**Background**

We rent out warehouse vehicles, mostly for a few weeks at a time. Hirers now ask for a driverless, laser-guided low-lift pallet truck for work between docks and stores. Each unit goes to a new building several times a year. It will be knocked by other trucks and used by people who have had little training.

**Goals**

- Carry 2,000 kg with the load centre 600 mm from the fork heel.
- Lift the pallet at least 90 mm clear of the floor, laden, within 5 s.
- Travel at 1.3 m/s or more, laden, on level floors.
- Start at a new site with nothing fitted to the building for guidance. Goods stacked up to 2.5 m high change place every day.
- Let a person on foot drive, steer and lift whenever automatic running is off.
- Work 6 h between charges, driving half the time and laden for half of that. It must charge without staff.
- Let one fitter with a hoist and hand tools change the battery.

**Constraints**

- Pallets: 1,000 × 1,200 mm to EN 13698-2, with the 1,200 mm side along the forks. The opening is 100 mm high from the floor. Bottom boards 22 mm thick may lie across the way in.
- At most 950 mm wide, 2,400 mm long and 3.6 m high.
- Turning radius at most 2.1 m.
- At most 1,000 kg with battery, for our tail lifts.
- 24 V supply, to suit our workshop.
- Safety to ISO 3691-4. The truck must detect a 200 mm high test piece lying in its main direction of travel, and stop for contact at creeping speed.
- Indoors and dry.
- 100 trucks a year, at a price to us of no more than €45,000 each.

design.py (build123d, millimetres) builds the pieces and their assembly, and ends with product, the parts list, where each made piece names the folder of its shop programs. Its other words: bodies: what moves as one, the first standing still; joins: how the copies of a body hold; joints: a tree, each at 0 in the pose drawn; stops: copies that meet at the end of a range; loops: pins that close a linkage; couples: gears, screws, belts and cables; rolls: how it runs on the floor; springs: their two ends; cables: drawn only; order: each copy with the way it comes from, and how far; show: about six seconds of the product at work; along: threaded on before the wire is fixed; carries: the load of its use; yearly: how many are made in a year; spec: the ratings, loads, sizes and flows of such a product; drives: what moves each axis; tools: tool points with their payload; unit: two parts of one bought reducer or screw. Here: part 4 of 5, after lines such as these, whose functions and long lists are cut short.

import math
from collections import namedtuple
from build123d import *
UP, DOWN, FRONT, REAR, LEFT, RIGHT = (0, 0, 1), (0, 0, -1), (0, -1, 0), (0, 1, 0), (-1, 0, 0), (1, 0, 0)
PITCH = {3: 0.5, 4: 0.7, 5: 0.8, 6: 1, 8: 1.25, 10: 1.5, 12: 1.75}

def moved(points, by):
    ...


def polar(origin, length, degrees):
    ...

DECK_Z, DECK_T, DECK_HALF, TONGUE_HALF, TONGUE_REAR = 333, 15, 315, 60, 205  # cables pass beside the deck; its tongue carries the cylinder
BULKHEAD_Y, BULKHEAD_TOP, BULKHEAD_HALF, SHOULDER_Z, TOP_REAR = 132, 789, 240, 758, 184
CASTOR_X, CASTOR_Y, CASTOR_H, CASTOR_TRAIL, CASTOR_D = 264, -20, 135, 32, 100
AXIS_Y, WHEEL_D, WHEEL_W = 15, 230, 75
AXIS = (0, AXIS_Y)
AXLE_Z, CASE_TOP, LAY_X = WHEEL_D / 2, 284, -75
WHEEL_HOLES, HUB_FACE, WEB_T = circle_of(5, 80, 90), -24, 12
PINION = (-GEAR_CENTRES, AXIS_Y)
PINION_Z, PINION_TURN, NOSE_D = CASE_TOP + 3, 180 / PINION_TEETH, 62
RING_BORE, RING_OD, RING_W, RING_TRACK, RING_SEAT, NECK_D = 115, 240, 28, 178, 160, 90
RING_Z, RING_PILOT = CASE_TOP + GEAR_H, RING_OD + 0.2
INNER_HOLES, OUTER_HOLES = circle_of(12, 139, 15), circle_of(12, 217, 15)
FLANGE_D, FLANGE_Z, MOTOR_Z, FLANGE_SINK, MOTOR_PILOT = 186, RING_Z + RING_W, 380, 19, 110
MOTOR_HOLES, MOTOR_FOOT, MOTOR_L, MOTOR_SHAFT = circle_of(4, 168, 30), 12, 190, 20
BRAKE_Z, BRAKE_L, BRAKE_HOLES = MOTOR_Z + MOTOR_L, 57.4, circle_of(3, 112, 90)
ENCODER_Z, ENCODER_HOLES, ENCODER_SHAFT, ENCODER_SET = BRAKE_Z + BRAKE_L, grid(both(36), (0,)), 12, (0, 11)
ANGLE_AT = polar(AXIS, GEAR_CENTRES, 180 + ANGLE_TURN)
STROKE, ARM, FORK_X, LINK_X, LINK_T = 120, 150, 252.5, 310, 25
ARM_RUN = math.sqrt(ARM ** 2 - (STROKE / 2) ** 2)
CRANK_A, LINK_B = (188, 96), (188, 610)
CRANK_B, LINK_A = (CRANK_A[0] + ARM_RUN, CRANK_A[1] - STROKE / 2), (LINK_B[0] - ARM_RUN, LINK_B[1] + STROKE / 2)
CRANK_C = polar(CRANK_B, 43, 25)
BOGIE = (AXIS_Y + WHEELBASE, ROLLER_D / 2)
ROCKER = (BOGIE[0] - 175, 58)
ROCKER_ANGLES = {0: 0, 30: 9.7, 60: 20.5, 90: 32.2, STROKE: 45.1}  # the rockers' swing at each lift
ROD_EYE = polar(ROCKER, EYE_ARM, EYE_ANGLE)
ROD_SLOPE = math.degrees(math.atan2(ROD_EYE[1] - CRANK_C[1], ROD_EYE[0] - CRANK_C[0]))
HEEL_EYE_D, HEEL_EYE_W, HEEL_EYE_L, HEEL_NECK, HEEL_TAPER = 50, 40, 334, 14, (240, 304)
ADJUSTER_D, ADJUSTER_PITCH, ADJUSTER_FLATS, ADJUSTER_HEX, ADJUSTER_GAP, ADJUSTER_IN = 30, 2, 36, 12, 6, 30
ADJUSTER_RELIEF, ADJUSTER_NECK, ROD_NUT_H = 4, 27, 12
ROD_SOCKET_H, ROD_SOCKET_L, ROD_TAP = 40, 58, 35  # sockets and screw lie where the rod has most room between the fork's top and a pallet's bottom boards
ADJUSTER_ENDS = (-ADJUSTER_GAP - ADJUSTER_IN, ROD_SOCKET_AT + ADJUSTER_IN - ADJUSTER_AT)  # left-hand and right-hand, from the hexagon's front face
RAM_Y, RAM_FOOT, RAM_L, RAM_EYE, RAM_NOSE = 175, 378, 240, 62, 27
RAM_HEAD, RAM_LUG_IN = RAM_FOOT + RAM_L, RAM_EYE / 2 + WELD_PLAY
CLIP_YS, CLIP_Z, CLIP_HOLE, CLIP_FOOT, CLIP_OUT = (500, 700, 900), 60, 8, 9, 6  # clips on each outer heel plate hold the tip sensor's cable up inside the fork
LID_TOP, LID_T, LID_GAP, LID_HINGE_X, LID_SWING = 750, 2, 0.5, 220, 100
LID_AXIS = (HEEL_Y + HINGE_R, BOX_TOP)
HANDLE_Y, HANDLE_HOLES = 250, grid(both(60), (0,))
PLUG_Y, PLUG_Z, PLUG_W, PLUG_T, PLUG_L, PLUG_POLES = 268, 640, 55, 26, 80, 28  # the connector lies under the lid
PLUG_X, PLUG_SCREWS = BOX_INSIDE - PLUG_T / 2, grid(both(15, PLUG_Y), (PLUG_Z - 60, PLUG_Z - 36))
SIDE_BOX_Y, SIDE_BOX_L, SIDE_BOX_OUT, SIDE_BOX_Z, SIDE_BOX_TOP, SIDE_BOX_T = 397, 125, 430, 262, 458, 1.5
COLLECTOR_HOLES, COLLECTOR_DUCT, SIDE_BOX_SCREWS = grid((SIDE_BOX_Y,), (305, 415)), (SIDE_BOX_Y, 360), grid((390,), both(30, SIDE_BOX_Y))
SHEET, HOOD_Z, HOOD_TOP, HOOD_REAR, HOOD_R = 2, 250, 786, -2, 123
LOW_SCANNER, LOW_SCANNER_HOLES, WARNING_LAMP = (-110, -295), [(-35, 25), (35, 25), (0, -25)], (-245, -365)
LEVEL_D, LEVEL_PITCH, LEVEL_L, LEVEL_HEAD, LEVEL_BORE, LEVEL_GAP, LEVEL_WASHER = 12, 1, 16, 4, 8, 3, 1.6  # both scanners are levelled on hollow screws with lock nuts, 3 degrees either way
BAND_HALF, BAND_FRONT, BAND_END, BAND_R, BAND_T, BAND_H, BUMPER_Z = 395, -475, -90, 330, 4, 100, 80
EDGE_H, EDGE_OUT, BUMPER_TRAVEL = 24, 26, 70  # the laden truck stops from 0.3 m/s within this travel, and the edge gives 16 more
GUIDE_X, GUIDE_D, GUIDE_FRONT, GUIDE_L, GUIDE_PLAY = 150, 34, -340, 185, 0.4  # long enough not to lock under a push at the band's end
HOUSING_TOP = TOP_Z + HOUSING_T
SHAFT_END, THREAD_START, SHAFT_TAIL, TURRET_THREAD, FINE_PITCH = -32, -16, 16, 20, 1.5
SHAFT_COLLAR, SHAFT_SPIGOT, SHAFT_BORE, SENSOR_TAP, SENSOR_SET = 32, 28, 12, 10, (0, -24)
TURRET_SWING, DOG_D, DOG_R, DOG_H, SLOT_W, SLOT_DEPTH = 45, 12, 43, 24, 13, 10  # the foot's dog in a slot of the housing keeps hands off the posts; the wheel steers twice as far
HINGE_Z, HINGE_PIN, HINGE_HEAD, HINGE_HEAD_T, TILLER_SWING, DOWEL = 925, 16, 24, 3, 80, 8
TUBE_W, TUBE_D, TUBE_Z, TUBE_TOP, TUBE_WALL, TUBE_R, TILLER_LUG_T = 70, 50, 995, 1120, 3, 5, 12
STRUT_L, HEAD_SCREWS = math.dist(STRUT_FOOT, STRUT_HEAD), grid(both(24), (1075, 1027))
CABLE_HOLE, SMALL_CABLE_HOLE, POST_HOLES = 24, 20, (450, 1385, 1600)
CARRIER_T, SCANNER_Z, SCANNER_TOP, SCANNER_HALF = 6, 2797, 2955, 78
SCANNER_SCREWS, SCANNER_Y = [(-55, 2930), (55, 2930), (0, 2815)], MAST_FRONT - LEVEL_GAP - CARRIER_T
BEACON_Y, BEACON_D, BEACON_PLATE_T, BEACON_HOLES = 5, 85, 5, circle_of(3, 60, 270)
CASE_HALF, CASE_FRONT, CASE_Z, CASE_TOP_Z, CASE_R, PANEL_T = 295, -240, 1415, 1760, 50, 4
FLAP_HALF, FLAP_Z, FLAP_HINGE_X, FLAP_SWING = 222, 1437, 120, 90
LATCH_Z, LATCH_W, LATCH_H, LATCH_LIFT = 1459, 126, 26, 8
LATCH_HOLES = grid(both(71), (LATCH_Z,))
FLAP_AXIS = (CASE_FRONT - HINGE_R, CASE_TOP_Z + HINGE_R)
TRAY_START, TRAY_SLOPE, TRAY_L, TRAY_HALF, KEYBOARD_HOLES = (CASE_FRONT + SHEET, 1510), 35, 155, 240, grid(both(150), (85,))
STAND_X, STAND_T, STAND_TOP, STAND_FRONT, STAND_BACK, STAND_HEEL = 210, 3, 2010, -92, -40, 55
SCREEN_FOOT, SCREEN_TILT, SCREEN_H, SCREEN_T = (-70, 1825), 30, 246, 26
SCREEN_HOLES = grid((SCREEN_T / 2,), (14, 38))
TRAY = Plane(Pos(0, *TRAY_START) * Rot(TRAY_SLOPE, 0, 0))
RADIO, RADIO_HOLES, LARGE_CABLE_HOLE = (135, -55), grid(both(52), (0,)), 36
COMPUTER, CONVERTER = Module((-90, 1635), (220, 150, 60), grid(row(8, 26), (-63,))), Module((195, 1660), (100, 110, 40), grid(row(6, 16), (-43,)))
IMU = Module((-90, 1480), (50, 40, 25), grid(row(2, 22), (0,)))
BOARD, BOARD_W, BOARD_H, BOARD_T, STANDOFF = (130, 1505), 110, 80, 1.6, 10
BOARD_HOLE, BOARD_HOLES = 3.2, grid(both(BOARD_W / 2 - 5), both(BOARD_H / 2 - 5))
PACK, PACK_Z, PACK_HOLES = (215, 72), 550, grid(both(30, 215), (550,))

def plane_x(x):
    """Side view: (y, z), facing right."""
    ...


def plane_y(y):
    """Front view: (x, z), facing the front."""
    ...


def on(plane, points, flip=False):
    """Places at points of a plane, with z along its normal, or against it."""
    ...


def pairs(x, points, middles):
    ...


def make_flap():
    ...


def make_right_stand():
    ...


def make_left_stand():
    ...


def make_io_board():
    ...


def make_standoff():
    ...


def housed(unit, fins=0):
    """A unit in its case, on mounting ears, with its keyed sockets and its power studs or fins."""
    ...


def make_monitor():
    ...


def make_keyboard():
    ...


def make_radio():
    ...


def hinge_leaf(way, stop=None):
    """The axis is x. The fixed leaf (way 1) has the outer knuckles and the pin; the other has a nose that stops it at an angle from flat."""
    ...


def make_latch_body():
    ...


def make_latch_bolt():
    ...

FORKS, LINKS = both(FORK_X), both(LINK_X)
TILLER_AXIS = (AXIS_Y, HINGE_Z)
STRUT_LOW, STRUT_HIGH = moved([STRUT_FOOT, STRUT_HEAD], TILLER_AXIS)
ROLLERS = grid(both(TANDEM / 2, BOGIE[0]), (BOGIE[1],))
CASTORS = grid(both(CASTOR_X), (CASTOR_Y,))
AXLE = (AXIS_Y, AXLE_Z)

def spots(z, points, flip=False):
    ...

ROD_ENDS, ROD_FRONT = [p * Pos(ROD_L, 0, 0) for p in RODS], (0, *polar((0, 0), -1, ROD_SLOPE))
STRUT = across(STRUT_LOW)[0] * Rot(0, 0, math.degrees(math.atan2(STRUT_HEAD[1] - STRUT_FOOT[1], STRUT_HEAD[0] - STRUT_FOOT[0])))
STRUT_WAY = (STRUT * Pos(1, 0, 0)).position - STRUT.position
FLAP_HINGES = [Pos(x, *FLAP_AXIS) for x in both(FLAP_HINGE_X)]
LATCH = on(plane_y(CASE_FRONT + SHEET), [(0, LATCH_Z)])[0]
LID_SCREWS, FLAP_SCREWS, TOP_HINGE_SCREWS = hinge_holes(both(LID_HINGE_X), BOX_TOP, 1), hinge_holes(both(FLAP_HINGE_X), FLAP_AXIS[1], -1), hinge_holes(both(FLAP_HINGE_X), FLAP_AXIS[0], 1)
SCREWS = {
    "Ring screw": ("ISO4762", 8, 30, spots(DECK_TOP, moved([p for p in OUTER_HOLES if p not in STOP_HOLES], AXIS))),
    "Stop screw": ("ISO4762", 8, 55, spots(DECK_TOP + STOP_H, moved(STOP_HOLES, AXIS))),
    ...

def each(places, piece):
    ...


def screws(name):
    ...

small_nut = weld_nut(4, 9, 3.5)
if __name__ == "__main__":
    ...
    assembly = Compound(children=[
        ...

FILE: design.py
        TRAY.location * make_keyboard(),  # Keyboard-1
        plane_y(CASE_FRONT + SHEET).location * make_flap(),  # Flap-1
        *each(on(plane_y(CASE_FRONT + SHEET), FLAP_SCREWS, True), small_nut),  # Flap nut
        *each(FLAP_HINGES, hinge_leaf(1)),  # Flap hinge base
        *each([p * Rot(FLAP_SWING, 0, 0) for p in FLAP_HINGES], hinge_leaf(-1, 0)),  # Flap hinge leaf
        LATCH * make_latch_body(),  # Latch body-1
        LATCH * make_latch_bolt(),  # Latch bolt-1
        Location() * make_left_stand(),  # Left stand-1
        Location() * make_right_stand(),  # Right stand-1
        Pos(0, *SCREEN_FOOT) * Rot(SCREEN_TILT, 0, 0) * make_monitor(),  # Monitor-1
        Pos(*RADIO, CASE_TOP_Z) * make_radio(),  # Radio-1
        *each(on(plane_y(0), [COMPUTER.at]), housed(COMPUTER, fins=14)),  # Computer
        *each(on(plane_y(0), [CONVERTER.at]), housed(CONVERTER, fins=8)),  # Converter
        *each(on(plane_y(0), [IMU.at]), housed(IMU)),  # Inertial sensor
        *each(on(plane_y(0), moved(BOARD_HOLES, BOARD)), make_standoff()),  # Standoff
        *each(on(plane_y(-STANDOFF), [BOARD]), make_io_board()),  # IO board
        *screws("Ring screw"),  # Ring screw
        *screws("Stop screw"),  # Stop screw
        *screws("Stack screw"),  # Stack screw
        *screws("Dog screw"),  # Dog screw
        *screws("Wheel screw"),  # Wheel screw
        *screws("Motor screw"),  # Motor screw
        *screws("Brake screw"),  # Brake screw
        *screws("Encoder screw"),  # Encoder screw
        *screws("Servo screw"),  # Servo screw
        *screws("Angle encoder screw"),  # Angle encoder screw
        *screws("Pinion screw"),  # Pinion screw
        *screws("Castor screw"),  # Castor screw
        *screws("Axle screw"),  # Axle screw
        *screws("Rocker screw"),  # Rocker screw
        *screws("Pack screw"),  # Pack screw
        *screws("Controller screw"),  # Controller screw
        *screws("Switchgear screw"),  # Switchgear screw
        *screws("Socket screw"),  # Socket screw
        *screws("Wall screw"),  # Wall screw
        *screws("Skid screw"),  # Skid screw
        *screws("Handle screw"),  # Handle screw
        *screws("Tiller switch screw"),  # Tiller switch screw
        *screws("Horn screw"),  # Horn screw
        *screws("Top screw"),  # Top screw
        *screws("Housing screw"),  # Housing screw
        *screws("Sensor screw"),  # Sensor screw
        *screws("Dash screw"),  # Dash screw
        *screws("Hinge pin screw"),  # Hinge pin screw
        *screws("Head screw"),  # Head screw
        *screws("Clamp screw"),  # Clamp screw
        *screws("Box hinge screw"),  # Box hinge screw
        *screws("Lid hinge screw"),  # Lid hinge screw
        *screws("Collector screw"),  # Collector screw
        *screws("Side box screw"),  # Side box screw
        *screws("Post bolt"),  # Post bolt
        *screws("Mast screw"),  # Mast screw
        *screws("Carrier screw"),  # Carrier screw
        *screws("Scanner screw"),  # Scanner screw
        *screws("Low scanner screw"),  # Low scanner screw
        *screws("Beacon screw"),  # Beacon screw
        *screws("Module screw"),  # Module screw
        *screws("Board screw"),  # Board screw
        *screws("Case screw"),  # Case screw
        *screws("Keyboard screw"),  # Keyboard screw
        *screws("Top hinge screw"),  # Top hinge screw
        *screws("Flap screw"),  # Flap screw
        *screws("Latch screw"),  # Latch screw
        *screws("Stand screw"),  # Stand screw
        *screws("Monitor screw"),  # Monitor screw
        *screws("Radio screw"),  # Radio screw
        *screws("Bar screw"),  # Bar screw
        *screws("Disc screw"),  # Disc screw
        *screws("Switch screw"),  # Switch screw
        *screws("Hood screw"),  # Hood screw
        *screws("Roof screw"),  # Roof screw
        *screws("Fitting screw"),  # Fitting screw
    ])


# ---------------------------------------------------------------- the product
BLACK, ORANGE, ZINC, STEEL = "#1b1c20 paint", "#f04a16 paint", "zinc steel", "ground steel"
S235, S355, DC01, CRMO, ACETAL = "mild steel S235", "structural steel S355", "steel DC01", "alloy steel 42CrMo4", "acetal (POM)"


def made(material, finish, *names):
    return {name: {"folder": name.lower().replace(" ", "_"), "material": material, "finish": finish} for name in names}


def bought(name, material, finish, grams, threads=()):
    return {"bought": name, "material": material, "finish": finish, "grams": grams, **({"threads": list(threads)} if threads else {})}


def threads(d, depth, places, male=False, pitch=None):
    return [{"male": male, "d": d, "pitch": pitch or PITCH[d], "from": list(p.position), "to": list((p * Pos(0, 0, -depth)).position)} for p in places]


def one(*names):
    return [f"{name}-1" for name in names]


def copies(name, count, first=1):
    return [f"{name}-{k}" for k in range(first, first + count)]


def share(name, count, k):
    """The copies of side k (0 left, 1 right), count on each side."""
    return copies(name, count, k * count + 1)


def set_of(name):
    return copies(name, len(SCREWS[name][3]))


def joined(how, names, to):
    """Each of names to one copy, or to its turn in a list of copies."""
    to = [to] if isinstance(to, str) else to
    return [[name, to[k * len(to) // len(names)], how] for k, name in enumerate(names)]


def put(names, way=None, travel=150):
    return {"put": [names] if isinstance(names, str) else names, **({"from": list(way), "travel": travel} if way else {})}


def lead(names, *moves):
    """Pieces that come in by several straight moves, listed from their place outward."""
    return {"put": [names] if isinstance(names, str) else names, "path": [[v * length for v in way] for way, length in moves]}


def either(names, travel=60):
    """Copies that alternate left and right, each from its own side."""
    return [put(names[::2], LEFT, travel), put(names[1::2], RIGHT, travel)]


def group(name, *steps):
    return {"group": name, "steps": list(steps)}


def hinge(name, base, moves, at, axis=RIGHT, **more):
    return {"name": name, "type": "hinge", "on": base, "moves": moves, "at": list(at), "axis": list(axis), **more}


def slide(name, base, moves, at, axis, travel, **more):
    return {"name": name, "type": "slide", "on": base, "moves": moves, "at": list(at), "axis": list(axis), "range": travel, **more}


def cable(d, body, *points, bend=None, finish="black rubber"):
    """A cable along corners on a body, rounded to 3.5 d. A body's name among them changes the body; between two bodies the cable hangs free."""
    runs, through, r = [(body, [])], [], bend or 3.5 * d
    for p in points:
        runs.append((p, [])) if isinstance(p, str) else runs[-1][1].append(Vector(p))
    for body, corners in runs:
        ways = [(b - a).normalized() for a, b in zip(corners, corners[1:])]
        through.append((body, corners[0], ways[0]))
        for p, u, v in zip(corners[1:], ways, ways[1:]):
            half = math.radians(u.get_angle(v)) / 2
            apex = [(body, p + (v - u).normalized() * (r / math.cos(half) - r), (u + v).normalized())] * (half > 0.3)
            through += [(body, p - u * r * math.tan(half), u), *apex, (body, p + v * r * math.tan(half), v)]
        through.append((body, corners[-1], ways[-1]))
    return {"d": d, "finish": finish, "through": [[b, [round(v, 2) for v in p], [round(v, 3) for v in way]] for b, p, way in through]}


GEARBOX = "vertical drive gearbox 25:1, helical and spiral bevel, 400 N m, oil filled"
MOTOR = "AC induction traction motor 24 V 1.5 kW, 3100 rpm, 4.6 N m, with thermistor"
SERVO = "steering servo gear motor 24 V 300 W, planetary gearbox 64:1, 50 N m, absolute encoder"
BRAKE = "spring-applied brake 16 N m, 24 V 30 W, bore 20, 128 x 57.4, flange"
SLEWING = "sealed crossed roller slewing ring RU178, 115 x 240 x 28, outer ring tapped M8"
CYLINDER = "single-acting hydraulic cylinder 50/30 x 120, cross tubes for 25 mm pins, 250 bar"
POWER_PACK = "hydraulic power pack 24 V 1.2 kW, gear pump 1.2 cm3, check valve, relief 145 bar, lowering solenoid valve, flow regulator"
CASTOR = "sprung stabiliser castor, top plate 100 x 84, 100 x 40 polyurethane, 350 kg"
WHEEL = "polyurethane drive wheel 230 x 75 on cast iron, five holes on 80, 1200 kg"
BATTERY = "gel lead-acid traction battery 24 V 210 Ah in steel tray, with a 160 A terminal fuse"
CONNECTOR_PAIR = "battery connector 175 A, plug with handle and socket"
TILLER_HEAD = "tiller head 24 V with thumb throttles, lift, lower and horn buttons and belly switch"
GAS_SPRING = "gas spring with eyes 8/18, stroke 40, length 145, 500 N"
LASER = "2D laser scanner 24 V 22 W, 190 degrees, 80 m, Ethernet"
SAFETY_LASER = "safety laser scanner 24 V 4 W, two OSSD, switched fields to 3 m"
WHEEL_ANGLE = "safe absolute multiturn encoder 24 V, two channels, with measuring gear of module 3, 18 teeth"
BEACON_LAMP = "LED beacon 24 V 3 W, 85 mm"
ENCODER, TILLER_SENSOR = "hollow-shaft safety encoder 24 V, two channels, 1024 lines, bore 12", "hollow-shaft absolute angle sensor 24 V, two channels, bore 16"
LID_HINGE, FLAP_HINGE = "torque hinge 40 x 50 with stop at 100 degrees, 4 N m, for M4", "torque hinge 40 x 50 with stop at 90 degrees, 2.5 N m, for M4"
FLUSH_LATCH, SIDE_LAMP = "flush slide latch 126 x 26 with detent", "LED warning lamp 24 V 2 W on a stem"
NECK = threads(22, 14, [Location()], True, 1)
BARREL = threads(12, 40, [Location()], True, 1)

PIECES = {
    **made(S235, BLACK, "Skirt", "Deck", "Bulkhead", "Castor plate", "Guide sleeve", "Switch tab", "Scanner shelf", "Top plate", "Battery box", "Box floor", "Ledge",
           "Bumper band", "Bumper bar", "Bumper stay", "Toe guard", "Foot cheek", "Foot wall", "Tiller lug", "Tiller shroud", "Tiller tube", "Post", "Slant", "Bridge", "Side rail", "Post pad", "Back panel",
           "Scanner seat", "Mast holder", "Mast", "Mast pad", "Beacon plate", "Left stand", "Right stand"),
    **made(S235, "#34353c paint", "Fork", "Nose plate", "Nose band", "Roof plate"),
    **made(S355, BLACK, "Crank lug", "Link lug", "Link ear", "Cylinder foot", "Cylinder ear", "Heel plate", "Heel boss", "Doubler", "Crank", "Upper link", "Rod bar", "Rod socket", "Heel eye",
           "Rod eye", "Torsion tube", "Rocker arm", "Rocker pad", "Rocker tube", "Turret shaft", "Lower wall", "Box front", "Foot base"),
    **made(S235, ZINC, "Battery clamp", "Stop disc", "Bogie plate", "Motor flange", "Turret housing", "Turret spacer"),
    **made(DC01, ORANGE, "Hood", "Lid", "Lid end", "Side box", "Control box", "Box top", "Box bottom", "Keyboard tray", "Flap"),
    **made(CRMO, STEEL, "Frame pin", "Heel pin", "Crank pin", "Cylinder pin", "Rod pin", "Rocker pin", "Bogie pin", "Link pin", "Tiller stop pin", "Strut pin", "Steering gear", "Pinion"),
    **made(CRMO, "blackened steel", "Rod screw", "Rod nut"),
    **made("steel C45", ZINC, "Roller axle", "Guide rod", "Hinge pin"),
    **made("aluminium 5052-H32", "aluminium", "Heat plate"),
    **made("aluminium 5052-H32", BLACK, "Scanner carrier"),
    **made("ABS", "#f04a16 plastic", "Dash"),
    **made(ACETAL, "black plastic", "Skid"),
    **made("spring steel", "blackened steel", "Bumper spring"),
    **made("FR4", "green", "IO board"),
    **{name: {"bought": f"{standard} M{d}x{length}"} for name, (standard, d, length, _) in SCREWS.items()},
    "Castor top": bought(CASTOR, S235, ZINC, 700), "Castor fork": bought(CASTOR, S235, ZINC, 750), "Castor wheel": bought(CASTOR, "polyurethane on cast iron", "#8c2a1e plastic", 900),
    "Slewing outer ring": bought(SLEWING, "bearing steel", STEEL, 3970, threads(8, RING_W, spots(RING_W, OUTER_HOLES))),
    "Slewing inner ring": bought(SLEWING, "bearing steel", STEEL, 2830),
    "Gearbox case": bought(GEARBOX, "cast iron", "dark grey paint", 15000, threads(8, 17, spots(CASE_TOP, INNER_HOLES))),
    "Gearbox input": bought(GEARBOX, "case-hardening steel 16MnCr5", STEEL, 800), "Gearbox layshaft": bought(GEARBOX, "case-hardening steel 16MnCr5", STEEL, 2100),
    "Gearbox output": bought(GEARBOX, "case-hardening steel 16MnCr5", STEEL, 3900, threads(12, 20, spots(HUB_FACE, WHEEL_HOLES))),
    "Wheel centre": bought(WHEEL, "cast iron", "dark grey paint", 4600), "Drive tyre": bought(WHEEL, "polyurethane", "#8c2a1e plastic", 1200),
    "Motor stator": bought(MOTOR, "aluminium, electrical steel and copper", "aluminium", 13000, threads(6, 16, spots(MOTOR_L, BRAKE_HOLES))),
    "Motor rotor": bought(MOTOR, "electrical steel", STEEL, 7000),
    "Brake body": bought(BRAKE, S235, ZINC, 3200, threads(4, 10, spots(BRAKE_L, ENCODER_HOLES))), "Brake disc": bought(BRAKE, "steel hub, disc with linings", "blackened steel", 255),
    "Encoder body": bought(ENCODER, "aluminium", "black plastic", 140), "Encoder hub": bought(ENCODER, "stainless steel", STEEL, 45, threads(3, 6, on(plane_y(-12), [ENCODER_SET]))),
    "Steering motor": bought(SERVO, "aluminium and steel", "dark grey paint", 4200),
    "Steering motor shaft": bought(SERVO, "steel C45", STEEL, 250, threads(6, 15.5, spots(0.5, [(0, 0)], True))),
    "Angle encoder": bought(WHEEL_ANGLE, "aluminium", "aluminium", 480), "Measuring gear": bought(WHEEL_ANGLE, "PA12 on a stainless steel shaft", "white plastic", 85),
    "Key": bought("parallel key DIN 6885 A 6 x 6 x 20", "steel C45", STEEL, 5),
    "Pinion washer": bought("large washer 6.6 x 24 x 2", S235, ZINC, 7),
    **{name: bought("large washer ISO 7093 M8, 8.4 x 24 x 2", S235, ZINC, 6) for name in ("Hinge pin washer", "Bar washer")},
    "Large shim": bought("pack of shim rings DIN 988 25 x 35, chosen on assembly, 2.5 nominal", "spring steel", STEEL, 9),
    "Small shim": bought("pack of shim rings DIN 988 20 x 28, chosen on assembly, 2.5 nominal", "spring steel", STEEL, 6),
    "Stop sleeve": bought("spacer sleeve 8.4 x 20 x 24", "steel C45", ZINC, 49), "Dog sleeve": bought("spacer sleeve 8.4 x 16 x 12", "steel C45", ZINC, 14),
    "Strut spacer": bought("spacer sleeve 8.2 x 12 x 27", "PA6", "black plastic", 2),
    "Cylinder barrel": bought(CYLINDER, S355, BLACK, 2600), "Cylinder rod": bought(CYLINDER, "steel C45", "chrome", 2000),
    "Power pack": bought(POWER_PACK, "aluminium, steel and copper", "dark grey paint", 10400, threads(10, 20, on(plane_y(BULKHEAD_Y - PACK[1]), moved(PACK_HOLES, (-PACK[0], -PACK_Z)), True))),
    "Oil tank": bought(POWER_PACK, "HDPE", "white plastic", 1100),
    "Traction controller": bought("AC traction controller 24 V 250 A, CAN, with key supply, precharge, safe enable, brake, relay and valve outputs", "aluminium and PBT", "black plastic", 1900),
    "Steering controller": bought("steering servo controller 24 V 50 A, CAN, with key supply and safe enable; its lead has a 30 A stud fuse", "aluminium and PBT", "black plastic", 900),
    "Contactor": bought("main and pump contactor pair 24 V 200 A, each with a mirror contact", "PBT-GF30 V0", "black plastic", 800),
    "Main fuse": bought("fuse block 24 V with a minus stud: main 150 A, charging 80 A, control 10 A, and a separate way for the pump, 80 A", "PBT-GF30 V0", "grey plastic", 300),
    "Charge relay": bought("charging contactor 24 V 80 A", "PBT-GF30 V0", "black plastic", 350),
    "Battery plug": bought(CONNECTOR_PAIR, "PC V0", "red plastic", 150),
    "Battery socket": bought(CONNECTOR_PAIR, "PC V0", "red plastic", 130, threads(6, PLUG_T / 2, on(plane_x(PLUG_T / 2), moved(PLUG_SCREWS, (-PLUG_Y, -PLUG_Z))))),
    "Horn": bought("disc horn 24 V 1.5 A", S235, BLACK, 200),
    "Lift limit switch": bought("inductive sensor M12 x 1, 24 V, 4 mm", "brass", "chrome", 25, BARREL),
    "Fork tip sensor": bought("diffuse photoelectric sensor M12 x 1, 24 V, 300 mm, with test input", "brass", "chrome", 25, BARREL),
    "Pallet sensor": bought("diffuse photoelectric sensor M12 x 1, 24 V, 30 mm", "brass", "chrome", 25, BARREL),
    "Tiller switch": bought("inductive safety sensor 24 V, two channels, 4 mm, block 12 x 26 x 39", "PBT-GF30 V0", "black plastic", 30),
    "Lid handle": bought("bow handle, 120 centres, M5", "PA6-GF30", "black plastic", 45, threads(5, 12, spots(0, HANDLE_HOLES, True))),
    "Skid nut": {"bought": "ISO4032 M6"},
    "Sensor nut": bought("lock nut M12 x 1", "brass", "chrome", 4, threads(12, 4, spots(4, [(0, 0)]), pitch=1)),
    "Battery tray": bought(BATTERY, S235, "grey paint", 26000), "Battery cells": bought(BATTERY, "lead-acid cells in PP", "black plastic", 194000),
    "Charging collector": bought("charging collector 24 V 60 A, two sprung shoes", "PA6 and copper", "black plastic", 1100, threads(4, 10, spots(SIDE_BOX_TOP - SIDE_BOX_T, SIDE_BOX_SCREWS))),
    "Lid hinge base": bought(LID_HINGE, "zinc", "chrome", 28), "Lid hinge leaf": bought(LID_HINGE, "zinc", "chrome", 24),
    "Flap hinge base": bought(FLAP_HINGE, "zinc", "chrome", 28), "Flap hinge leaf": bought(FLAP_HINGE, "zinc", "chrome", 24),
    "Load roller": bought("polyurethane load roller 85 x 85 on steel, seats 47, 700 kg", "polyurethane on steel", "#77777c plastic", 1250),
    "Roller inner ring": {"bought": "BEARING 6204"}, "Roller outer ring": {"bought": "BEARING 6204"},
    "Roller shim": bought("shim ring DIN 988 20 x 28 x 1.5", "spring steel", STEEL, 3.5),
    "Turret inner ring": {"bought": "BEARING 6205"}, "Turret outer ring": {"bought": "BEARING 6205"},
    "Crank bush": bought("flanged composite bush 25 x 28 x 21.5, flange 35", "mild steel strip with sintered bronze and PTFE lining", "tin-plated steel", 25),
    **{name: bought("flanged composite bush 20 x 23 x 11.5, flange 30", "mild steel strip with sintered bronze and PTFE lining", "tin-plated steel", 12) for name in ("Link bush", "Bogie bush")},
    **{name: bought("flanged composite bush 20 x 23 x 21.5, flange 30", "mild steel strip with sintered bronze and PTFE lining", "tin-plated steel", 20)
       for name in ("Rocker bush", "Rod bush", "Guide bush")},
    "Tiller bush": bought("flanged composite bush 16 x 18 x 12, flange 24", "mild steel strip with sintered bronze and PTFE lining", "tin-plated steel", 6),
    "Large cross pin": bought("slotted spring pin ISO 8752 6 x 36, heavy duty", "spring steel", "blackened steel", 5),
    "Small cross pin": bought("slotted spring pin ISO 8752 5 x 30, heavy duty", "spring steel", "blackened steel", 3),
    "Safety edge": bought("pressure-sensitive safety edge switch 24 V, rubber profile 24 x 26, 8k2", "rubber EPDM", "#62626a rubber", 600),
    "Bumper switch": bought("V3 plunger microswitch, 1 NO, 24 V 5 A", "PBT-GF30 V0", "black plastic", 7),  # the stop disc holds it closed
    "Switch nut": {"bought": "ISO4032 M3"},
    "Low scanner": bought(SAFETY_LASER, "aluminium", "#55605e plastic", 1100, threads(6, 14, spots(0, LOW_SCANNER_HOLES))), "Low scanner window": bought(SAFETY_LASER, "PC", "#101014 plastic", 100),
    "Levelling screw": bought("hollow levelling screw M12 x 1 x 16, bore 8, hexagon 14", "steel C45", ZINC, 11, threads(LEVEL_D, LEVEL_L, spots(0, [(0, 0)], True), True, LEVEL_PITCH)),
    "Levelling nut": bought("lock nut M12 x 1", "steel C45", ZINC, 4, threads(LEVEL_D, 4, spots(4, [(0, 0)]), pitch=LEVEL_PITCH)), "Levelling washer": {"bought": "ISO7089 M6"},
    "Lamp stem": bought(SIDE_LAMP, "ABS", "black plastic", 60, threads(6, 14, [Location()])), "Warning lamp": bought(SIDE_LAMP, "PC", "#d8202c plastic", 130),

    "Display": bought("touch display 5.7 inch 24 V 7 W, for one 22 mm hole", "PC-ABS", "#d9cfd6 plastic", 220, NECK),
    "Key switch": bought("key selector switch 22 mm, off, manual, automatic; one supply and two mode contacts", "PA6", "black plastic", 50, NECK),
    "Dash lamp": bought("LED dome lamp 24 V 1 W, for a 22 mm hole", "PC", "#fff3c4 plastic", 45, NECK),
    "Battery gauge": bought("battery gauge and hour meter 24 V, for a 22 mm hole", "ABS", "#40181a plastic", 45, NECK),
    "Stop button": bought("emergency stop button 22 mm, twist release, 2 NC", "PA6", "#c8101e plastic", 60, NECK),
    "Push button": bought("panel push button 22 mm, 24 V, 1 NO", "PA6", "#b02018 plastic", 25, NECK),
    "Panel nut": bought("panel nut M22 x 1", "PA6", "black plastic", 2, threads(22, 5, spots(5, [(0, 0)]), pitch=1)),
    "Turret shim": bought("shim ring DIN 988 20 x 28 x 2", "spring steel", STEEL, 5), "Turret nut": {"bought": "ISO4035 M20x1.5"},
    "Tiller sensor": bought(TILLER_SENSOR, "aluminium", "black plastic", 190), "Tiller sensor hub": bought(TILLER_SENSOR, "stainless steel", STEEL, 55, threads(3, 7, on(plane_y(-15), [SENSOR_SET]))),
    "Set screw": {"bought": "ISO4026 M3x5"}, "Dash washer": bought("large washer ISO 7093 M6, 6.4 x 18 x 1.6", S235, "blackened steel", 3),
    "Turret dog": bought("through-hardened cylindrical pin DIN 6325 12 m6 x 24", "bearing steel 100Cr6", STEEL, 21),
    "Gas spring rod": bought(GAS_SPRING, "steel C35", "chrome", 40), "Gas spring tube": bought(GAS_SPRING, S235, BLACK, 70),
    "Tiller head": bought(TILLER_HEAD, "PA6-GF30", "#15161a plastic", 1450, threads(5, 14, on(plane_y(TUBE_WALL - TUBE_D / 2), moved(HEAD_SCREWS, (0, -TUBE_TOP))))),
    "Belly button": bought(TILLER_HEAD, "PA6", "#a80f1c plastic", 90), "Head cover": bought(TILLER_HEAD, "PA6", "#9a9c9e plastic", 60),
    "Rail plug": bought("tube plug 50 x 50 for a 3 wall", "LDPE", "black plastic", 13), "Mast plug": bought("tube plug 100 x 40 for a 3 wall", "LDPE", "black plastic", 20),
    "Beacon base": bought(BEACON_LAMP, "ABS", "#e0404a plastic", 190, threads(4, 13, spots(0, BEACON_HOLES))), "Beacon lens": bought(BEACON_LAMP, "PC", "#ff9a3c plastic", 110),
    "Scanner": bought(LASER, "aluminium", "#d8d2cc paint", 3300, threads(6, 14, on(plane_y(0), moved(SCANNER_SCREWS, (0, -SCANNER_Z)), True))),
    "Scanner window": bought(LASER, "PC", "#1c1630 plastic", 400),
    "Keyboard": bought("USB keyboard 5 V, 400 x 130, panel mount", "ABS", "#1d2230 plastic", 550, threads(4, 9.5, spots(0, KEYBOARD_HOLES, True))),
    "Latch body": bought(FLUSH_LATCH, "PA6", "black plastic", 45, threads(3, 9, spots(0, moved(LATCH_HOLES, (0, -LATCH_Z))))), "Latch bolt": bought(FLUSH_LATCH, "zinc", "chrome", 30),
    "Monitor": bought("LCD monitor 19 inch 12 V 18 W, side threads M5", "ABS and glass", "#0c0d12 plastic", 2600, threads(5, 12, pairs(STAND_X, SCREEN_HOLES, [0]))),
    "Stand nut": bought("hexagon weld nut DIN 929 M5", S235, BLACK, 1.8, threads(5, 4.6, spots(4, [(0, 0)]))),
    **{name: bought("hexagon weld nut DIN 929 M4", S235, ORANGE, 1.4, threads(4, 4.1, spots(3.5, [(0, 0)]))) for name in ("Lid nut", "Flap nut", "Top nut", "Case nut")},
    **{name: bought(f"cable grommet for a {hole} hole", "rubber EPDM", "black rubber", 2)
       for name, hole in (("Grommet", CABLE_HOLE), ("Small grommet", SMALL_CABLE_HOLE), ("Large grommet", LARGE_CABLE_HOLE))},
    "Cable clip": bought(f"push-in clip for a 4 cable, fir-tree foot for an {CLIP_HOLE} hole", "PA6", "black plastic", 1),
    "Junction box": bought("junction box with 18 keyed sockets, 24 V 10 A and CAN", "PBT-GF30 V0", "grey plastic", 550),
    "Radio": bought("wireless LAN client 24 V 5 W", "ABS", "black plastic", 180),
    "Computer": bought("fanless industrial computer 24 V 40 W, CAN, Ethernet", "aluminium", "dark grey paint", 2200),
    "Converter": bought("isolated DC converter 24 V to 24 V and 12 V, 200 W", "aluminium", "aluminium", 550),
    "Safety controller": bought("safety controller 24 V with 18 keyed sockets: two-channel, OSSD and 8k2 inputs, reset, contactor feedback, speed and angle monitors, four safe 2 A outputs, CAN", "PA6", "yellow plastic", 800),
    "Inertial sensor": bought("inertial measurement unit 24 V, CAN", "aluminium", "red paint", 70),
    "Standoff": bought("hexagon standoff M3 x 10, male and female", "brass", "brass", 2, threads(3, 6, [Location()], True) + threads(3, 8, spots(STANDOFF, [(0, 0)]))),
}
PIECES["Turret shaft"]["threads"] = threads(TURRET_THREAD, 14, spots(THREAD_START + 14, [(0, 0)]), True, FINE_PITCH)
PIECES["Rod screw"]["threads"] = [thread for end, length in zip(ADJUSTER_ENDS, (-ADJUSTER_ENDS[0], ADJUSTER_ENDS[1] - ADJUSTER_HEX))
                                  for thread in threads(ADJUSTER_D, length - ADJUSTER_RELIEF, spots(end, [(0, 0)], end < 0), True, ADJUSTER_PITCH)]
for name, depth, mouth in (("Heel eye", ROD_TAP, on(plane_x(HEEL_EYE_L), [(0, HEEL_EYE_W / 2)])), ("Rod socket", ROD_TAP, spots(0, [(0, 0)], True)), ("Rod nut", ROD_NUT_H, spots(0, [(0, 0)], True))):
    PIECES[name]["threads"] = threads(ADJUSTER_D, depth, mouth, pitch=ADJUSTER_PITCH)

BODIES = {
    "frame": one("Skirt"),
    "drive unit": one("Slewing inner ring", "Steering gear", "Motor flange", "Dog sleeve", "Dog screw", "Gearbox case", "Motor stator", "Brake body", "Encoder body")
    + set_of("Stack screw") + set_of("Motor screw") + set_of("Brake screw") + set_of("Encoder screw"),
    "drive wheel": one("Gearbox output", "Wheel centre", "Drive tyre") + set_of("Wheel screw"),
    "layshaft": one("Gearbox layshaft"),
    "rotor": one("Gearbox input", "Motor rotor", "Brake disc", "Encoder hub", "Set screw") + copies("Key", 2),
    "pinion": one("Pinion", "Steering motor shaft", "Pinion washer", "Pinion screw") + ["Key-3"],
    "measuring gear": one("Measuring gear"),
    "barrel": one("Cylinder barrel"),
    "ram": one("Cylinder rod"),
    "forks": one("Battery box", "Box front", "Box floor", "Battery tray", "Battery cells", "Battery socket", "Battery plug", "Pallet sensor", "Charging collector", "Side box")
    + [c for name in ("Fork", "Nose plate", "Nose band", "Fork tip sensor", "Sensor nut", "Cylinder ear", "Ledge", "Battery clamp", "Clamp screw", "Lid hinge base", "Heel pin", "Rocker pin",
                      "Rocker screw", "Wall screw", "Collector screw", "Side box screw") for c in copies(name, 2)]
    + [c for name in ("Heel plate", "Heel boss", "Doubler", "Skid", "Link ear", "Box hinge screw", "Socket screw") for c in copies(name, 4)] + set_of("Skid screw") + copies("Skid nut", 12) + copies("Large shim", 2, 3) + copies("Cable clip", 6)
    + ["Cylinder pin-2", "Large cross pin-8", "Sensor nut-5", "Large grommet-3"] + copies("Grommet", 2, 11) + copies("Link pin", 2, 3) + copies("Large cross pin", 2, 3) + copies("Small cross pin", 2, 9),
    "crank": one("Torsion tube") + copies("Crank", 4) + copies("Crank bush", 12),
    "lid": one("Lid", "Lid handle") + copies("Lid end", 2) + copies("Lid hinge leaf", 2) + copies("Lid nut", 4) + set_of("Lid hinge screw") + set_of("Handle screw"),
    "bumper": one("Bumper band", "Safety edge", "Bumper bar") + copies("Bumper stay", 2) + copies("Guide rod", 2) + copies("Stop disc", 2) + copies("Bar washer", 2) + set_of("Bar screw") + set_of("Disc screw"),
    "turret": one("Turret shaft", "Turret spacer", "Turret shim", "Turret nut", "Tiller sensor hub", "Turret dog", "Foot base", "Hinge pin", "Hinge pin washer", "Hinge pin screw", "Tiller stop pin", "Tiller switch")
    + ["Set screw-2"] + copies("Turret inner ring", 2) + copies("Foot cheek", 2) + copies("Foot wall", 2) + copies("Strut spacer", 2) + set_of("Tiller switch screw"),
    "tiller": one("Tiller tube", "Tiller shroud", "Strut pin", "Tiller head", "Belly button", "Head cover") + copies("Tiller lug", 2) + copies("Tiller bush", 2) + copies("Strut spacer", 2, 3) + set_of("Head screw"),
    "strut rod": one("Gas spring rod"),
    "strut tube": one("Gas spring tube"),
    "flap": one("Flap", "Latch body") + copies("Flap hinge leaf", 2) + copies("Flap nut", 4) + set_of("Flap screw") + set_of("Latch screw"),
    "latch bolt": one("Latch bolt"),
}
JOINTS = [
    hinge("steer", "frame", "drive unit", (*AXIS, RING_Z + RING_W / 2), UP, range=[-90, 90]),
    hinge("pinion", "frame", "pinion", (*PINION, DECK_Z), UP),
    hinge("measuring gear", "frame", "measuring gear", (*ANGLE_AT, DECK_Z), UP),
    hinge("traction", "drive unit", "drive wheel", (-50, *AXLE)),
    hinge("layshaft", "drive unit", "layshaft", (LAY_X, AXIS_Y, CASE_TOP - 70), UP),
    hinge("rotor", "drive unit", "rotor", (*AXIS, MOTOR_Z + 10), UP),
    hinge("cylinder foot", "frame", "barrel", (0, RAM_Y, RAM_FOOT)),
    slide("lift", "barrel", "ram", (0, RAM_Y, RAM_HEAD - 50), UP, [0, STROKE]),
    hinge("cylinder head", "ram", "forks", (0, RAM_Y, RAM_HEAD)),
    hinge("crank", "frame", "crank", (FORK_X, *CRANK_A)),
    hinge("lid", "forks", "lid", (0, *LID_AXIS), LEFT, range=[0, LID_SWING], holds_by=one("Lid hinge base", "Lid hinge leaf")),
    slide("bumper", "frame", "bumper", (GUIDE_X, GUIDE_FRONT, BUMPER_Z), REAR, [0, BUMPER_TRAVEL]),
    hinge("tiller swivel", "frame", "turret", (*AXIS, HOUSING_TOP - 10), UP, range=[-TURRET_SWING, TURRET_SWING], holds_by="hand"),
    hinge("tiller", "turret", "tiller", (0, *TILLER_AXIS), range=[0, TILLER_SWING], holds_by="hand"),  # let go, the gas spring stands it up against its stop
    hinge("strut eye", "turret", "strut rod", (0, *STRUT_LOW)),
    slide("strut", "strut rod", "strut tube", (STRUT * Pos(60, 0, 0)).position, STRUT_WAY, [-36, 4]),
    slide("latch", "flap", "latch bolt", (38, CASE_FRONT, LATCH_Z), UP, [0, LATCH_LIFT], holds_by=one("Latch body", "Latch bolt")),
    hinge("flap", "frame", "flap", (0, *FLAP_AXIS), LEFT, range=[0, FLAP_SWING], after={"latch": LATCH_LIFT}, holds_by=one("Flap hinge base", "Flap hinge leaf")),
]
LOOPS = [{"between": ["strut tube", "tiller"], "at": [0, *STRUT_HIGH], "axis": RIGHT}, {"between": ["crank", "forks"], "at": [FORK_X, *CRANK_B], "axis": RIGHT}]
WHEELS = [["traction", "Drive tyre-1"]]
JOINS = [  # welds are MAG fillets; on the 2 mm covers, TIG stitches; on weld nuts, projection welds; on the rod bars, double-bevel butt welds
    *joined("weld", one("Deck", "Bulkhead", "Scanner shelf") + copies("Lower wall", 2) + copies("Castor plate", 2) + copies("Guide sleeve", 2) + copies("Switch tab", 2), "Skirt-1"),
    *joined("weld", one("Bulkhead") + copies("Lower wall", 2) + copies("Cylinder foot", 2), "Deck-1"),
    *joined("weld", copies("Link lug", 4) + copies("Cylinder foot", 2), "Bulkhead-1"),
    *joined("weld", copies("Crank lug", 4), copies("Lower wall", 2)), *joined("weld", copies("Castor plate", 2), copies("Lower wall", 2)),
    *joined("weld", one("Box front", "Box floor") + copies("Fork", 2) + copies("Ledge", 2), "Battery box-1"),
    *joined("weld", one("Box floor") + copies("Link ear", 4) + copies("Cylinder ear", 2), "Box front-1"),
    *joined("weld", copies("Heel plate", 4), "Box floor-1"), *joined("weld", copies("Heel plate", 4), "Box front-1"),
    *joined("weld", copies("Heel plate", 4), copies("Fork", 2)), *joined("weld", copies("Heel boss", 4), copies("Heel plate", 4)),
    *joined("weld", copies("Doubler", 4), copies("Fork", 2)), *joined("weld", copies("Nose plate", 2), copies("Fork", 2)), *joined("weld", copies("Nose band", 2), copies("Nose plate", 2)),
    *joined("weld", copies("Nose band", 2), copies("Fork", 2)),  # butt welds over the band's whole height, ground flush outside
    *joined("weld", copies("Rod socket", 2), copies("Rod bar", 2)), *joined("weld", copies("Rod eye", 2), copies("Rod bar", 2)),
    *joined("weld", copies("Rocker pad", 4), copies("Rocker tube", 2)), *joined("weld", copies("Rocker arm", 4), copies("Rocker pad", 4)), *joined("weld", copies("Crank", 4), "Torsion tube-1"),
    *joined("weld", copies("Lid end", 2) + copies("Lid nut", 4), "Lid-1"),
    *joined("weld", one("Bumper bar") + copies("Bumper stay", 2), "Bumper band-1"), *joined("weld", copies("Bumper stay", 2), "Bumper bar-1"),
    *joined("weld", one("Turret shaft") + copies("Foot wall", 2) + copies("Foot cheek", 2), "Foot base-1"),
    *joined("weld", copies("Tiller lug", 2), "Tiller tube-1"), *joined("weld", copies("Tiller lug", 2), "Tiller shroud-1"),
    *joined("weld", copies("Side rail", 2), copies("Post", 2)), *joined("weld", copies("Slant", 2), copies("Post", 2)), *joined("weld", copies("Post pad", 4), copies("Post", 2) * 2),
    *joined("weld", copies("Toe guard", 2), copies("Side rail", 2)), *joined("weld", copies("Slant", 2) + one("Scanner seat"), "Bridge-1"), *joined("weld", copies("Post", 2), "Back panel-1"),
    *joined("weld", one("Mast holder"), "Scanner seat-1"), *joined("weld", one("Beacon plate") + copies("Mast pad", 4), "Mast-1"),
    *joined("weld", one("Box top", "Box bottom", "Keyboard tray"), "Control box-1"), *joined("weld", one("Keyboard tray"), "Box top-1"),
    *joined("weld", copies("Stand nut", 4), one("Box top", "Back panel")), *joined("weld", copies("Top nut", 6), "Box top-1"),
    *joined("weld", copies("Case nut", 6), one("Box bottom", "Box top")), *joined("weld", copies("Flap nut", 4), "Flap-1"),
    *joined("press", copies("Grommet", 6), copies("Post", 2)), *joined("press", copies("Grommet", 7, 7), one("Box top", "Box bottom", "Skirt", "Bulkhead", "Battery box", "Box front", "Skirt")),
    *joined("press", copies("Small grommet", 4), one("Mast", "Bridge")), ["Small grommet-5", "Keyboard tray-1", "press"],
    *joined("press", copies("Large grommet", 3), one("Back panel", "Bulkhead", "Box front")),
    *joined("press", copies("Cable clip", 6), ["Heel plate-1", "Heel plate-4"]),
    *joined("glue", one("Safety edge"), "Bumper band-1"),
    *joined("press", one("Oil tank"), "Power pack-1"),
    *joined("press", copies("Crank bush", 8), copies("Crank", 4)), *joined("press", copies("Crank bush", 4, 9), copies("Crank", 4)), *joined("press", copies("Link bush", 8), copies("Upper link", 2)),
    *joined("press", copies("Rocker bush", 4), copies("Rocker arm", 4)), *joined("press", copies("Rod bush", 4), copies("Rocker pad", 4)),
    *joined("press", copies("Bogie bush", 4), copies("Bogie plate", 4)), *joined("press", copies("Guide bush", 4), copies("Guide sleeve", 2) * 2),
    *joined("press", copies("Tiller bush", 2), copies("Tiller lug", 2)),
    *joined("press", copies("Large cross pin", 8), [c for name in ("Frame pin", "Heel pin", "Crank pin", "Cylinder pin") for c in copies(name, 2)]),
    *joined("press", copies("Small cross pin", 10), copies("Rod pin", 2) + copies("Bogie pin", 4) + copies("Link pin", 4)),
    *joined("press", copies("Turret outer ring", 2), "Turret housing-1"),  # outer rings are pressed onto shoulders; inner rings are clamped end to end
    *joined("press", one("Turret dog"), "Foot base-1"),
    *joined("press", copies("Foot cheek", 2), "Tiller stop pin-1"), *joined("press", copies("Tiller lug", 2), "Strut pin-1"),
    *joined("press", copies("Key", 2), "Motor rotor-1"), ["Key-3", "Steering motor shaft-1", "press"],
    ["Gearbox input-1", "Motor rotor-1", "press"],
    *joined("press", copies("Rail plug", 4), copies("Side rail", 2) * 2), *joined("press", one("Mast plug"), "Mast-1"),
]
LINKAGE = []  # what is built aside for each fork
for k, (side, x) in enumerate(zip(("left", "right"), FORKS)):
    n = k + 1
    link, rod, rocker, bogie, castor = (f"{side} {name}" for name in ("link", "rod", "rocker", "bogie", "castor"))
    BODIES |= {
        link: [f"Upper link-{n}"] + share("Link bush", 4, k),
        rod: [f"{name}-{n}" for name in ("Rod bar", "Rod socket", "Rod nut", "Rod screw", "Heel eye", "Rod eye", "Crank pin", "Rod pin", "Small cross pin")] + [f"Large cross pin-{4 + n}"],
        rocker: [f"Rocker tube-{n}"] + share("Rocker arm", 2, k) + share("Rocker pad", 2, k) + share("Rocker bush", 2, k) + share("Rod bush", 2, k) + share("Bogie pin", 2, k) + share("Small cross pin", 2, k + 1),
        bogie: share("Bogie plate", 2, k) + share("Bogie bush", 2, k) + share("Roller axle", 2, k) + share("Roller inner ring", 4, k) + share("Roller shim", 4, k) + share("Axle screw", 4, k),
        castor: [f"Castor fork-{n}"],
        f"{castor} wheel": [f"Castor wheel-{n}"],
    }
    JOINTS += [
        hinge(link, "frame", link, (LINKS[k], *LINK_A)), hinge(rod, "crank", rod, (x, *CRANK_C)), hinge(rocker, "forks", rocker, (x, *ROCKER)),
        hinge(bogie, rocker, bogie, (x, *BOGIE), range=[0, ROCKER_ANGLES[STROKE]], after={"lift": STROKE}, holds_by="load"),  # it swings freely at any lift, and the floor levels it
        hinge(castor, "frame", castor, (*CASTORS[k], CASTOR_H - 20), UP), hinge(f"{castor} wheel", castor, f"{castor} wheel", (CASTORS[k][0], CASTOR_Y + CASTOR_TRAIL, CASTOR_D / 2)),
    ]
    LOOPS += [{"between": between, "at": at, "axis": RIGHT} for between, at in (([link, "forks"], [LINKS[k], *LINK_B]), ([rod, rocker], [x, *ROD_EYE]))]
    WHEELS.append([f"{castor} wheel", f"Castor wheel-{n}"])
    for j, place in enumerate(("inner", "outer")):
        roller, m, rings = f"{side} {place} roller", 2 * k + j + 1, (4 * k + j + 1, 4 * k + j + 3)
        BODIES[roller] = [f"Load roller-{m}"] + [f"Roller outer ring-{r}" for r in rings]
        JOINTS.append(hinge(roller, bogie, roller, (x, *ROLLERS[j])))
        WHEELS.append([roller, f"Load roller-{m}"])
        JOINS += joined("press", [f"Roller outer ring-{r}" for r in rings], f"Load roller-{m}")
        LINKAGE.append(group(roller, put(f"Load roller-{m}"), put(f"Roller axle-{m}", LEFT),
                             *[put([f"Roller inner ring-{r}", f"Roller outer ring-{r}"], way, 60) for r, way in zip(rings, (LEFT, RIGHT))], *either([f"Roller shim-{r}" for r in rings])))
    LINKAGE += [
        *[group(f"bogie plate {m}", put(f"Bogie plate-{m}"), put(f"Bogie bush-{m}", way, 40)) for m, way in ((2 * n - 1, LEFT), (2 * n, RIGHT))],
        group(bogie, put(f"@bogie plate {2 * n - 1}"), put([f"@{side} inner roller"], RIGHT), put([f"@{side} outer roller"], RIGHT), put(f"@bogie plate {2 * n}", RIGHT),
              put(share("Axle screw", 2, 2 * k), LEFT, 60), put(share("Axle screw", 2, 2 * k + 1), RIGHT, 60)),
        group(rocker, put(f"Rocker tube-{n}"), *either(share("Rocker pad", 2, k)), *either(share("Rocker arm", 2, k)), *either(share("Rocker bush", 2, k)),
              lead(f"Rod bush-{2 * n - 1}", (RIGHT, 30), (DOWN, 80)), lead(f"Rod bush-{2 * n}", (LEFT, 30), (DOWN, 80)),
              put(f"@{bogie}", REAR, 250), *either(share("Bogie pin", 2, k)), put(share("Small cross pin", 2, k + 1), UP, 80)),
        group(link, put(f"Upper link-{n}"), put(share("Link bush", 2, 2 * k), LEFT, 40), put(share("Link bush", 2, 2 * k + 1), RIGHT, 40)),
        group(f"{rod} screw", put(f"Rod screw-{n}"), put(f"Rod nut-{n}", -Vector(ROD_FRONT), 60)),
        group(rod, put(f"Rod bar-{n}"), put(f"Rod socket-{n}", FRONT), put(f"Rod eye-{n}", REAR), put(f"@{rod} screw", ROD_FRONT, 60), put(f"Heel eye-{n}", ROD_FRONT, 60),
              put(f"@{rocker}", UP, 150), put(f"Rod pin-{n}", RIGHT, 160), put(f"Small cross pin-{n}", (0, *polar((0, 0), 1, ROD_SLOPE - 90)), 80)),
        group(f"{side} fork", put(f"Fork-{n}"), put(share("Doubler", 2, k), DOWN), put(f"Nose plate-{n}", REAR), put(f"Nose band-{n}", DOWN), put(share("Heel plate", 2, k), DOWN),
              *either(share("Heel boss", 2, k), 80)),
    ]
LINKAGE.append(group(
    "linkage", put("Torsion tube-1"), put("Crank-2", LEFT, 120), put("Crank-3", RIGHT, 120), put("Crank-1", LEFT, 60), put("Crank-4", RIGHT, 60),
    *[put(share("Crank bush", 2, k), (LEFT, RIGHT)[k % 2], 40) for k in range(4)], *[lead(f"Crank bush-{9 + k}", ((RIGHT, LEFT)[k % 2], 20.5), (UP, 80)) for k in range(4)],
    put("@left rod", REAR), put("@right rod", REAR), *either(copies("Crank pin", 2), 100), put(copies("Large cross pin", 2, 5), (0, *polar((0, 0), 1, 90 + ROD_SLOPE)), 100)))
SKIDS = [step for k in range(4) for step in (put(f"Skid-{k + 1}", DOWN, 100), put(share("Skid screw", 3, k), (LEFT, RIGHT)[k % 2], 60), lead(share("Skid nut", 3, k), ((RIGHT, LEFT)[k % 2], 9.5), (DOWN, 100)))]

ORDER = [
    group("deck", put("Deck-1"), put("Bulkhead-1", UP), put(copies("Cylinder foot", 2), REAR)),  # these welds lie beside the ring's seat; it is milled next, while the deck's underside is open
    put("Skirt-1"), put("@deck", UP, 500), put(copies("Lower wall", 2), REAR), put(copies("Castor plate", 2), DOWN, 200),
    put(copies("Crank lug", 4), REAR), put(copies("Link lug", 4), FRONT, 400), put(copies("Guide sleeve", 2) + one("Scanner shelf"), FRONT), put(copies("Switch tab", 2), DOWN),
    put(copies("Guide bush", 2), FRONT, 60), lead(copies("Guide bush", 2, 3), (REAR, 40), (DOWN, 150)),
    put(copies("Bumper switch", 2), DOWN), put(set_of("Switch screw"), DOWN), lead(copies("Switch nut", 4), (UP, 20), (REAR, 50), (DOWN, 150)),
    put(copies("Guide rod", 2), FRONT, 300), lead(copies("Stop disc", 2), (REAR, 10), (DOWN, 150)), lead(set_of("Disc screw"), (REAR, 30), (DOWN, 150)),
    put(copies("Bumper spring", 2) + ["Grommet-9"], FRONT, 250), put(["Grommet-10", "Large grommet-2"], REAR), put("Grommet-13", RIGHT),
    group("bumper", put("Bumper band-1"), put("Bumper bar-1", UP), put(copies("Bumper stay", 2), UP), put("Safety edge-1", FRONT, 450)),
    put("@bumper", FRONT, 400), put(copies("Bar washer", 2), UP), lead(set_of("Bar screw"), (FRONT, 26), (UP, 100)),  # the rods stand in their bushes before they are screwed to the bar
    *[put([f"Castor {part}-{n}" for part in ("top", "fork", "wheel")], DOWN, 200) for n in (1, 2)], put(set_of("Castor screw"), DOWN, 200),
    group("drive unit", put(one("Gearbox case", "Gearbox input", "Gearbox layshaft", "Gearbox output")), put(one("Wheel centre", "Drive tyre"), RIGHT), put(set_of("Wheel screw"), RIGHT),
          put("Steering gear-1", UP), put(one("Slewing outer ring", "Slewing inner ring"), UP), put("Motor flange-1", UP), put(set_of("Stack screw"), UP)),
    put("@drive unit", DOWN, 450), put(set_of("Ring screw"), UP, 500),
    put("Heat plate-1", FRONT, 400), put(one("Traction controller", "Steering controller"), FRONT, 400), put(set_of("Controller screw"), FRONT, 400),
    put(one("Contactor", "Main fuse", "Charge relay"), FRONT, 400), put(set_of("Switchgear screw")[:6], FRONT, 400),
    put(copies("Stop sleeve", 2), UP, 500), put(set_of("Stop screw"), UP, 500), put("Dog sleeve-1", FRONT, 200), put("Dog screw-1", FRONT, 200),
    *LINKAGE,
    put(["@left link"], (0, -ARM_RUN / ARM, STROKE / 2 / ARM), 400), put(["@right link"], (0, -ARM_RUN / ARM, STROKE / 2 / ARM), 400),
    put(copies("Small shim", 4), UP, 200), *either(copies("Link pin", 2), 100), put(copies("Small cross pin", 2, 7), UP, 200),
    put(one("Power pack", "Oil tank"), FRONT, 400), put(set_of("Pack screw"), REAR), put("Horn-1", UP, 500), put("Horn screw-1", UP, 500),
    group("steering motor", put(one("Steering motor", "Steering motor shaft")), put("Key-3", polar((0, 0), 1, PINION_TURN) + (0,), 60), put("Pinion-1", DOWN), put("Pinion washer-1", DOWN), put("Pinion screw-1", DOWN)),
    put("@steering motor", UP, 550), put(set_of("Servo screw"), UP, 550), put(one("Angle encoder", "Measuring gear"), UP, 550), put(set_of("Angle encoder screw"), UP, 550),
    group("motor", put(one("Motor stator", "Motor rotor")), put(copies("Key", 2), RIGHT), put(one("Brake body", "Brake disc"), UP), put(set_of("Brake screw"), UP),
          put(one("Encoder body", "Encoder hub"), UP), put(set_of("Encoder screw"), UP), put("Set screw-1", FRONT, 100)),
    put("@motor", UP, 550), put(set_of("Motor screw"), UP, 550), put(one("Junction box", "Safety controller"), UP, 100), put(set_of("Switchgear screw")[6:], UP, 100),
    put(copies("Lift limit switch", 2), REAR), lead(copies("Sensor nut", 2, 3), (FRONT, 45), (UP, 200)),
    put(one("Cylinder barrel", "Cylinder rod"), REAR), put(copies("Large shim", 2, 5), REAR), lead("Cylinder pin-1", (LEFT, 120), (REAR, 100)), put("Large cross pin-7", UP, 480),
    group("forks", put("Battery box-1"), put("Box floor-1", FRONT, 300), put("Box front-1", FRONT), put(copies("Ledge", 2), UP),
          put(copies("Cylinder ear", 2), FRONT), put(copies("Link ear", 4), FRONT),  # the cylinder's ears are reamed before the links' ears stand in their line
          put("@left fork", DOWN, 200), put("@right fork", DOWN, 200), put("@linkage", DOWN, 200), put(copies("Large shim", 2, 3), DOWN),
          put(["Heel pin-1", "Rocker pin-1"], LEFT, 250), put(["Heel pin-2", "Rocker pin-2"], RIGHT, 250), put(copies("Large cross pin", 2, 3) + set_of("Rocker screw"), DOWN), *SKIDS,
          put(copies("Fork tip sensor", 2) + one("Pallet sensor"), REAR), lead(copies("Sensor nut", 2) + ["Sensor nut-5"], (FRONT, 45), (DOWN, 120)),
          *[lead(share("Cable clip", 3, k), (way, CLIP_FOOT + 2), (DOWN, 100)) for k, way in enumerate((LEFT, RIGHT))],
          lead("Grommet-11", (LEFT, 80), (UP, 400)), put(["Grommet-12", "Large grommet-3"], FRONT), put(one("Battery socket", "Battery plug"), UP, 200), put(set_of("Socket screw") + set_of("Wall screw"), RIGHT)),
    put("@forks", REAR, 300), put(copies("Large shim", 2), DOWN), *either(copies("Frame pin", 2), 200), put(copies("Large cross pin", 2), DOWN),
    lead("Cylinder pin-2", (LEFT, 120), (UP, 100), (LEFT, 176), (UP, 150)), put("Large cross pin-8", UP, 250),
    lead("Link pin-3", (RIGHT, 75), (UP, 100), (LEFT, 75), (UP, 150)), lead("Link pin-4", (LEFT, 75), (UP, 100), (RIGHT, 75), (UP, 150)), put(copies("Small cross pin", 2, 9), UP, 250),
    group("foot", put("Foot base-1"), put("Turret shaft-1", DOWN), put(copies("Foot cheek", 2), UP), put(copies("Foot wall", 2), UP, 200), put("Turret dog-1", DOWN),
          put("Tiller switch-1", UP, 200), put(set_of("Tiller switch screw"), UP, 200)),
    group("tiller", put("Tiller tube-1"), *either(copies("Tiller lug", 2)), put("Tiller shroud-1", FRONT), *either(copies("Tiller bush", 2)), put(one("Gas spring rod", "Gas spring tube"), -STRUT_WAY, 200),
          put(copies("Strut spacer", 2, 3), UP), put("Strut pin-1", RIGHT), put(one("Tiller head", "Belly button", "Head cover"), UP), put(set_of("Head screw"), FRONT)),
    group("turret", put("@foot"), put("@tiller", UP, 200), put("Hinge pin-1", LEFT, 200), put("Hinge pin washer-1", RIGHT), put("Hinge pin screw-1", RIGHT),
          put(copies("Strut spacer", 2), REAR), put("Tiller stop pin-1", RIGHT, 200)),
    group("dash", put("Dash-1"), put(one("Display", "Key switch", "Dash lamp", "Battery gauge") + copies("Push button", 2), UP), put(copies("Panel nut", 4) + copies("Panel nut", 2, 6), DOWN)),
    group("top", put("Top plate-1"), put("Turret housing-1", UP), put(set_of("Housing screw"), UP),
          put(["Turret inner ring-1", "Turret outer ring-1"], DOWN), put("Turret spacer-1", UP), put(["Turret inner ring-2", "Turret outer ring-2"], UP), put("@dash", UP), put(copies("Dash washer", 4), UP), put(set_of("Dash screw"), UP),
          put("Stop button-1", UP), put("Panel nut-5", DOWN), put("@turret", UP, 200), put("Turret shim-1", DOWN), put("Turret nut-1", DOWN), put(one("Tiller sensor", "Tiller sensor hub"), DOWN), put(set_of("Sensor screw"), DOWN),
          put("Set screw-2", FRONT, 250)),
    put("@top", UP, 200), put(set_of("Top screw"), UP, 60),
    put(one("Battery tray", "Battery cells"), UP, 700), put(copies("Battery clamp", 2), UP), put(set_of("Clamp screw"), UP),
    group("lid", put("Lid-1"), *either(copies("Lid end", 2)), lead(copies("Lid nut", 4), (FRONT, 20), (DOWN, 60)), put("Lid handle-1", UP), put(set_of("Handle screw"), DOWN)), put("@lid", UP),
    *[put([f"Lid hinge base-{n}", f"Lid hinge leaf-{n}"], REAR) for n in (1, 2)], put(set_of("Box hinge screw") + set_of("Lid hinge screw"), REAR),
    group("mast", put("Mast-1"), put(copies("Mast pad", 2), FRONT), put(copies("Mast pad", 2, 3), REAR), put("Beacon plate-1", DOWN),
          put(one("Beacon base", "Beacon lens"), DOWN), put(set_of("Beacon screw"), UP), put("Mast plug-1", UP), put(copies("Small grommet", 2), FRONT)),
    *[group(f"leveller {n}", put(f"Levelling screw-{n}"), put(f"Levelling nut-{n}", DOWN if n < 4 else REAR, 40)) for n in range(1, 8)],
    group("scanner", put("Scanner carrier-1"), *[put(f"@leveller {n}", FRONT, 40) for n in range(4, 8)], put(one("Scanner", "Scanner window"), FRONT), put(set_of("Scanner screw"), REAR)),
    group("arch", put("Back panel-1"), lead(copies("Stand nut", 2, 3), (DOWN, 20), (REAR, 100)),
          *either(copies("Post", 2)), put(copies("Side rail", 2), DOWN), put(copies("Post pad", 4), REAR, 500), put(copies("Toe guard", 2), REAR, 300), put(copies("Slant", 2), UP), put("Bridge-1", UP),
          put("Scanner seat-1", UP), put("Mast holder-1", UP), put(copies("Rail plug", 2), FRONT), put(copies("Rail plug", 2, 3), REAR),
          lead(copies("Grommet", 3), (RIGHT, 20), (REAR, 100)), lead(copies("Grommet", 3, 4), (LEFT, 20), (REAR, 100)), put(["Small grommet-3", "Large grommet-1"], REAR), put("Small grommet-4", DOWN),
          lead("@mast", (DOWN, 500), (REAR, 250)), put(set_of("Mast screw"), REAR), put("@scanner", FRONT), put(copies("Levelling washer", 4, 4), FRONT), put(set_of("Carrier screw"), FRONT)),
    lead("@arch", (UP, 90), (FRONT, 1000)), put(set_of("Post bolt")[:4], LEFT), put(set_of("Post bolt")[4:], RIGHT),
    put("Charging collector-1", RIGHT), put(set_of("Collector screw"), RIGHT), put("Side box-1", RIGHT), put(set_of("Side box screw"), UP),
    put(one("Computer", "Converter", "Inertial sensor") + copies("Standoff", 4), FRONT), put(set_of("Module screw"), FRONT), put("IO board-1", FRONT), put(set_of("Board screw"), FRONT),
    put("Stop button-2", REAR), put("Panel nut-8", FRONT),
    group("flap", put("Flap-1"), put(copies("Flap nut", 4), REAR), put(one("Latch body", "Latch bolt"), REAR), put(set_of("Latch screw"), FRONT)),
    group("box top", put("Box top-1"), put(copies("Stand nut", 2) + copies("Top nut", 6), DOWN), put(copies("Case nut", 3, 4), FRONT, 300)),
    group("box bottom", put("Box bottom-1"), put(copies("Case nut", 3), FRONT, 300)),
    group("control box", put("Control box-1"), put("Keyboard tray-1", REAR, 300), put("@box top", UP), put("@box bottom", DOWN), put("Grommet-7", UP), put("Grommet-8", DOWN), put("Small grommet-5", FRONT, 200),
          put("Keyboard-1", FRONT, 200), put(set_of("Keyboard screw"), -TRAY.z_dir, 30), lead("@flap", (UP, 10), (FRONT, 100)) | {"turn": {"at": [0, CASE_FRONT, FLAP_Z], "axis": RIGHT, "angle": 5}},
          *[put([f"Flap hinge base-{n}", f"Flap hinge leaf-{n}"], UP) for n in (1, 2)], put(set_of("Top hinge screw"), UP), put(set_of("Flap screw"), FRONT), put("Radio-1", UP), put(set_of("Radio screw"), UP)),
    put("@control box", FRONT, 300), put(set_of("Case screw"), REAR),
    put(one("Left stand", "Right stand"), UP), put(set_of("Stand screw"), UP), put("Monitor-1", FRONT, 250), put(set_of("Monitor screw")[:2], LEFT, 60), put(set_of("Monitor screw")[2:], RIGHT, 60),
    *[put(f"@leveller {n}", UP, 60) for n in range(1, 4)], put(one("Low scanner", "Low scanner window"), FRONT, 300), put(copies("Levelling washer", 3), UP), put(set_of("Low scanner screw"), UP),
    put("Hood-1", FRONT, 400), put(set_of("Hood screw")[:2], LEFT), put(set_of("Hood screw")[2:], RIGHT),
    put("Roof plate-1", UP), put(set_of("Roof screw"), FRONT, 300), put(one("Lamp stem", "Warning lamp"), FRONT, 300), put(set_of("Fitting screw"), UP),
]
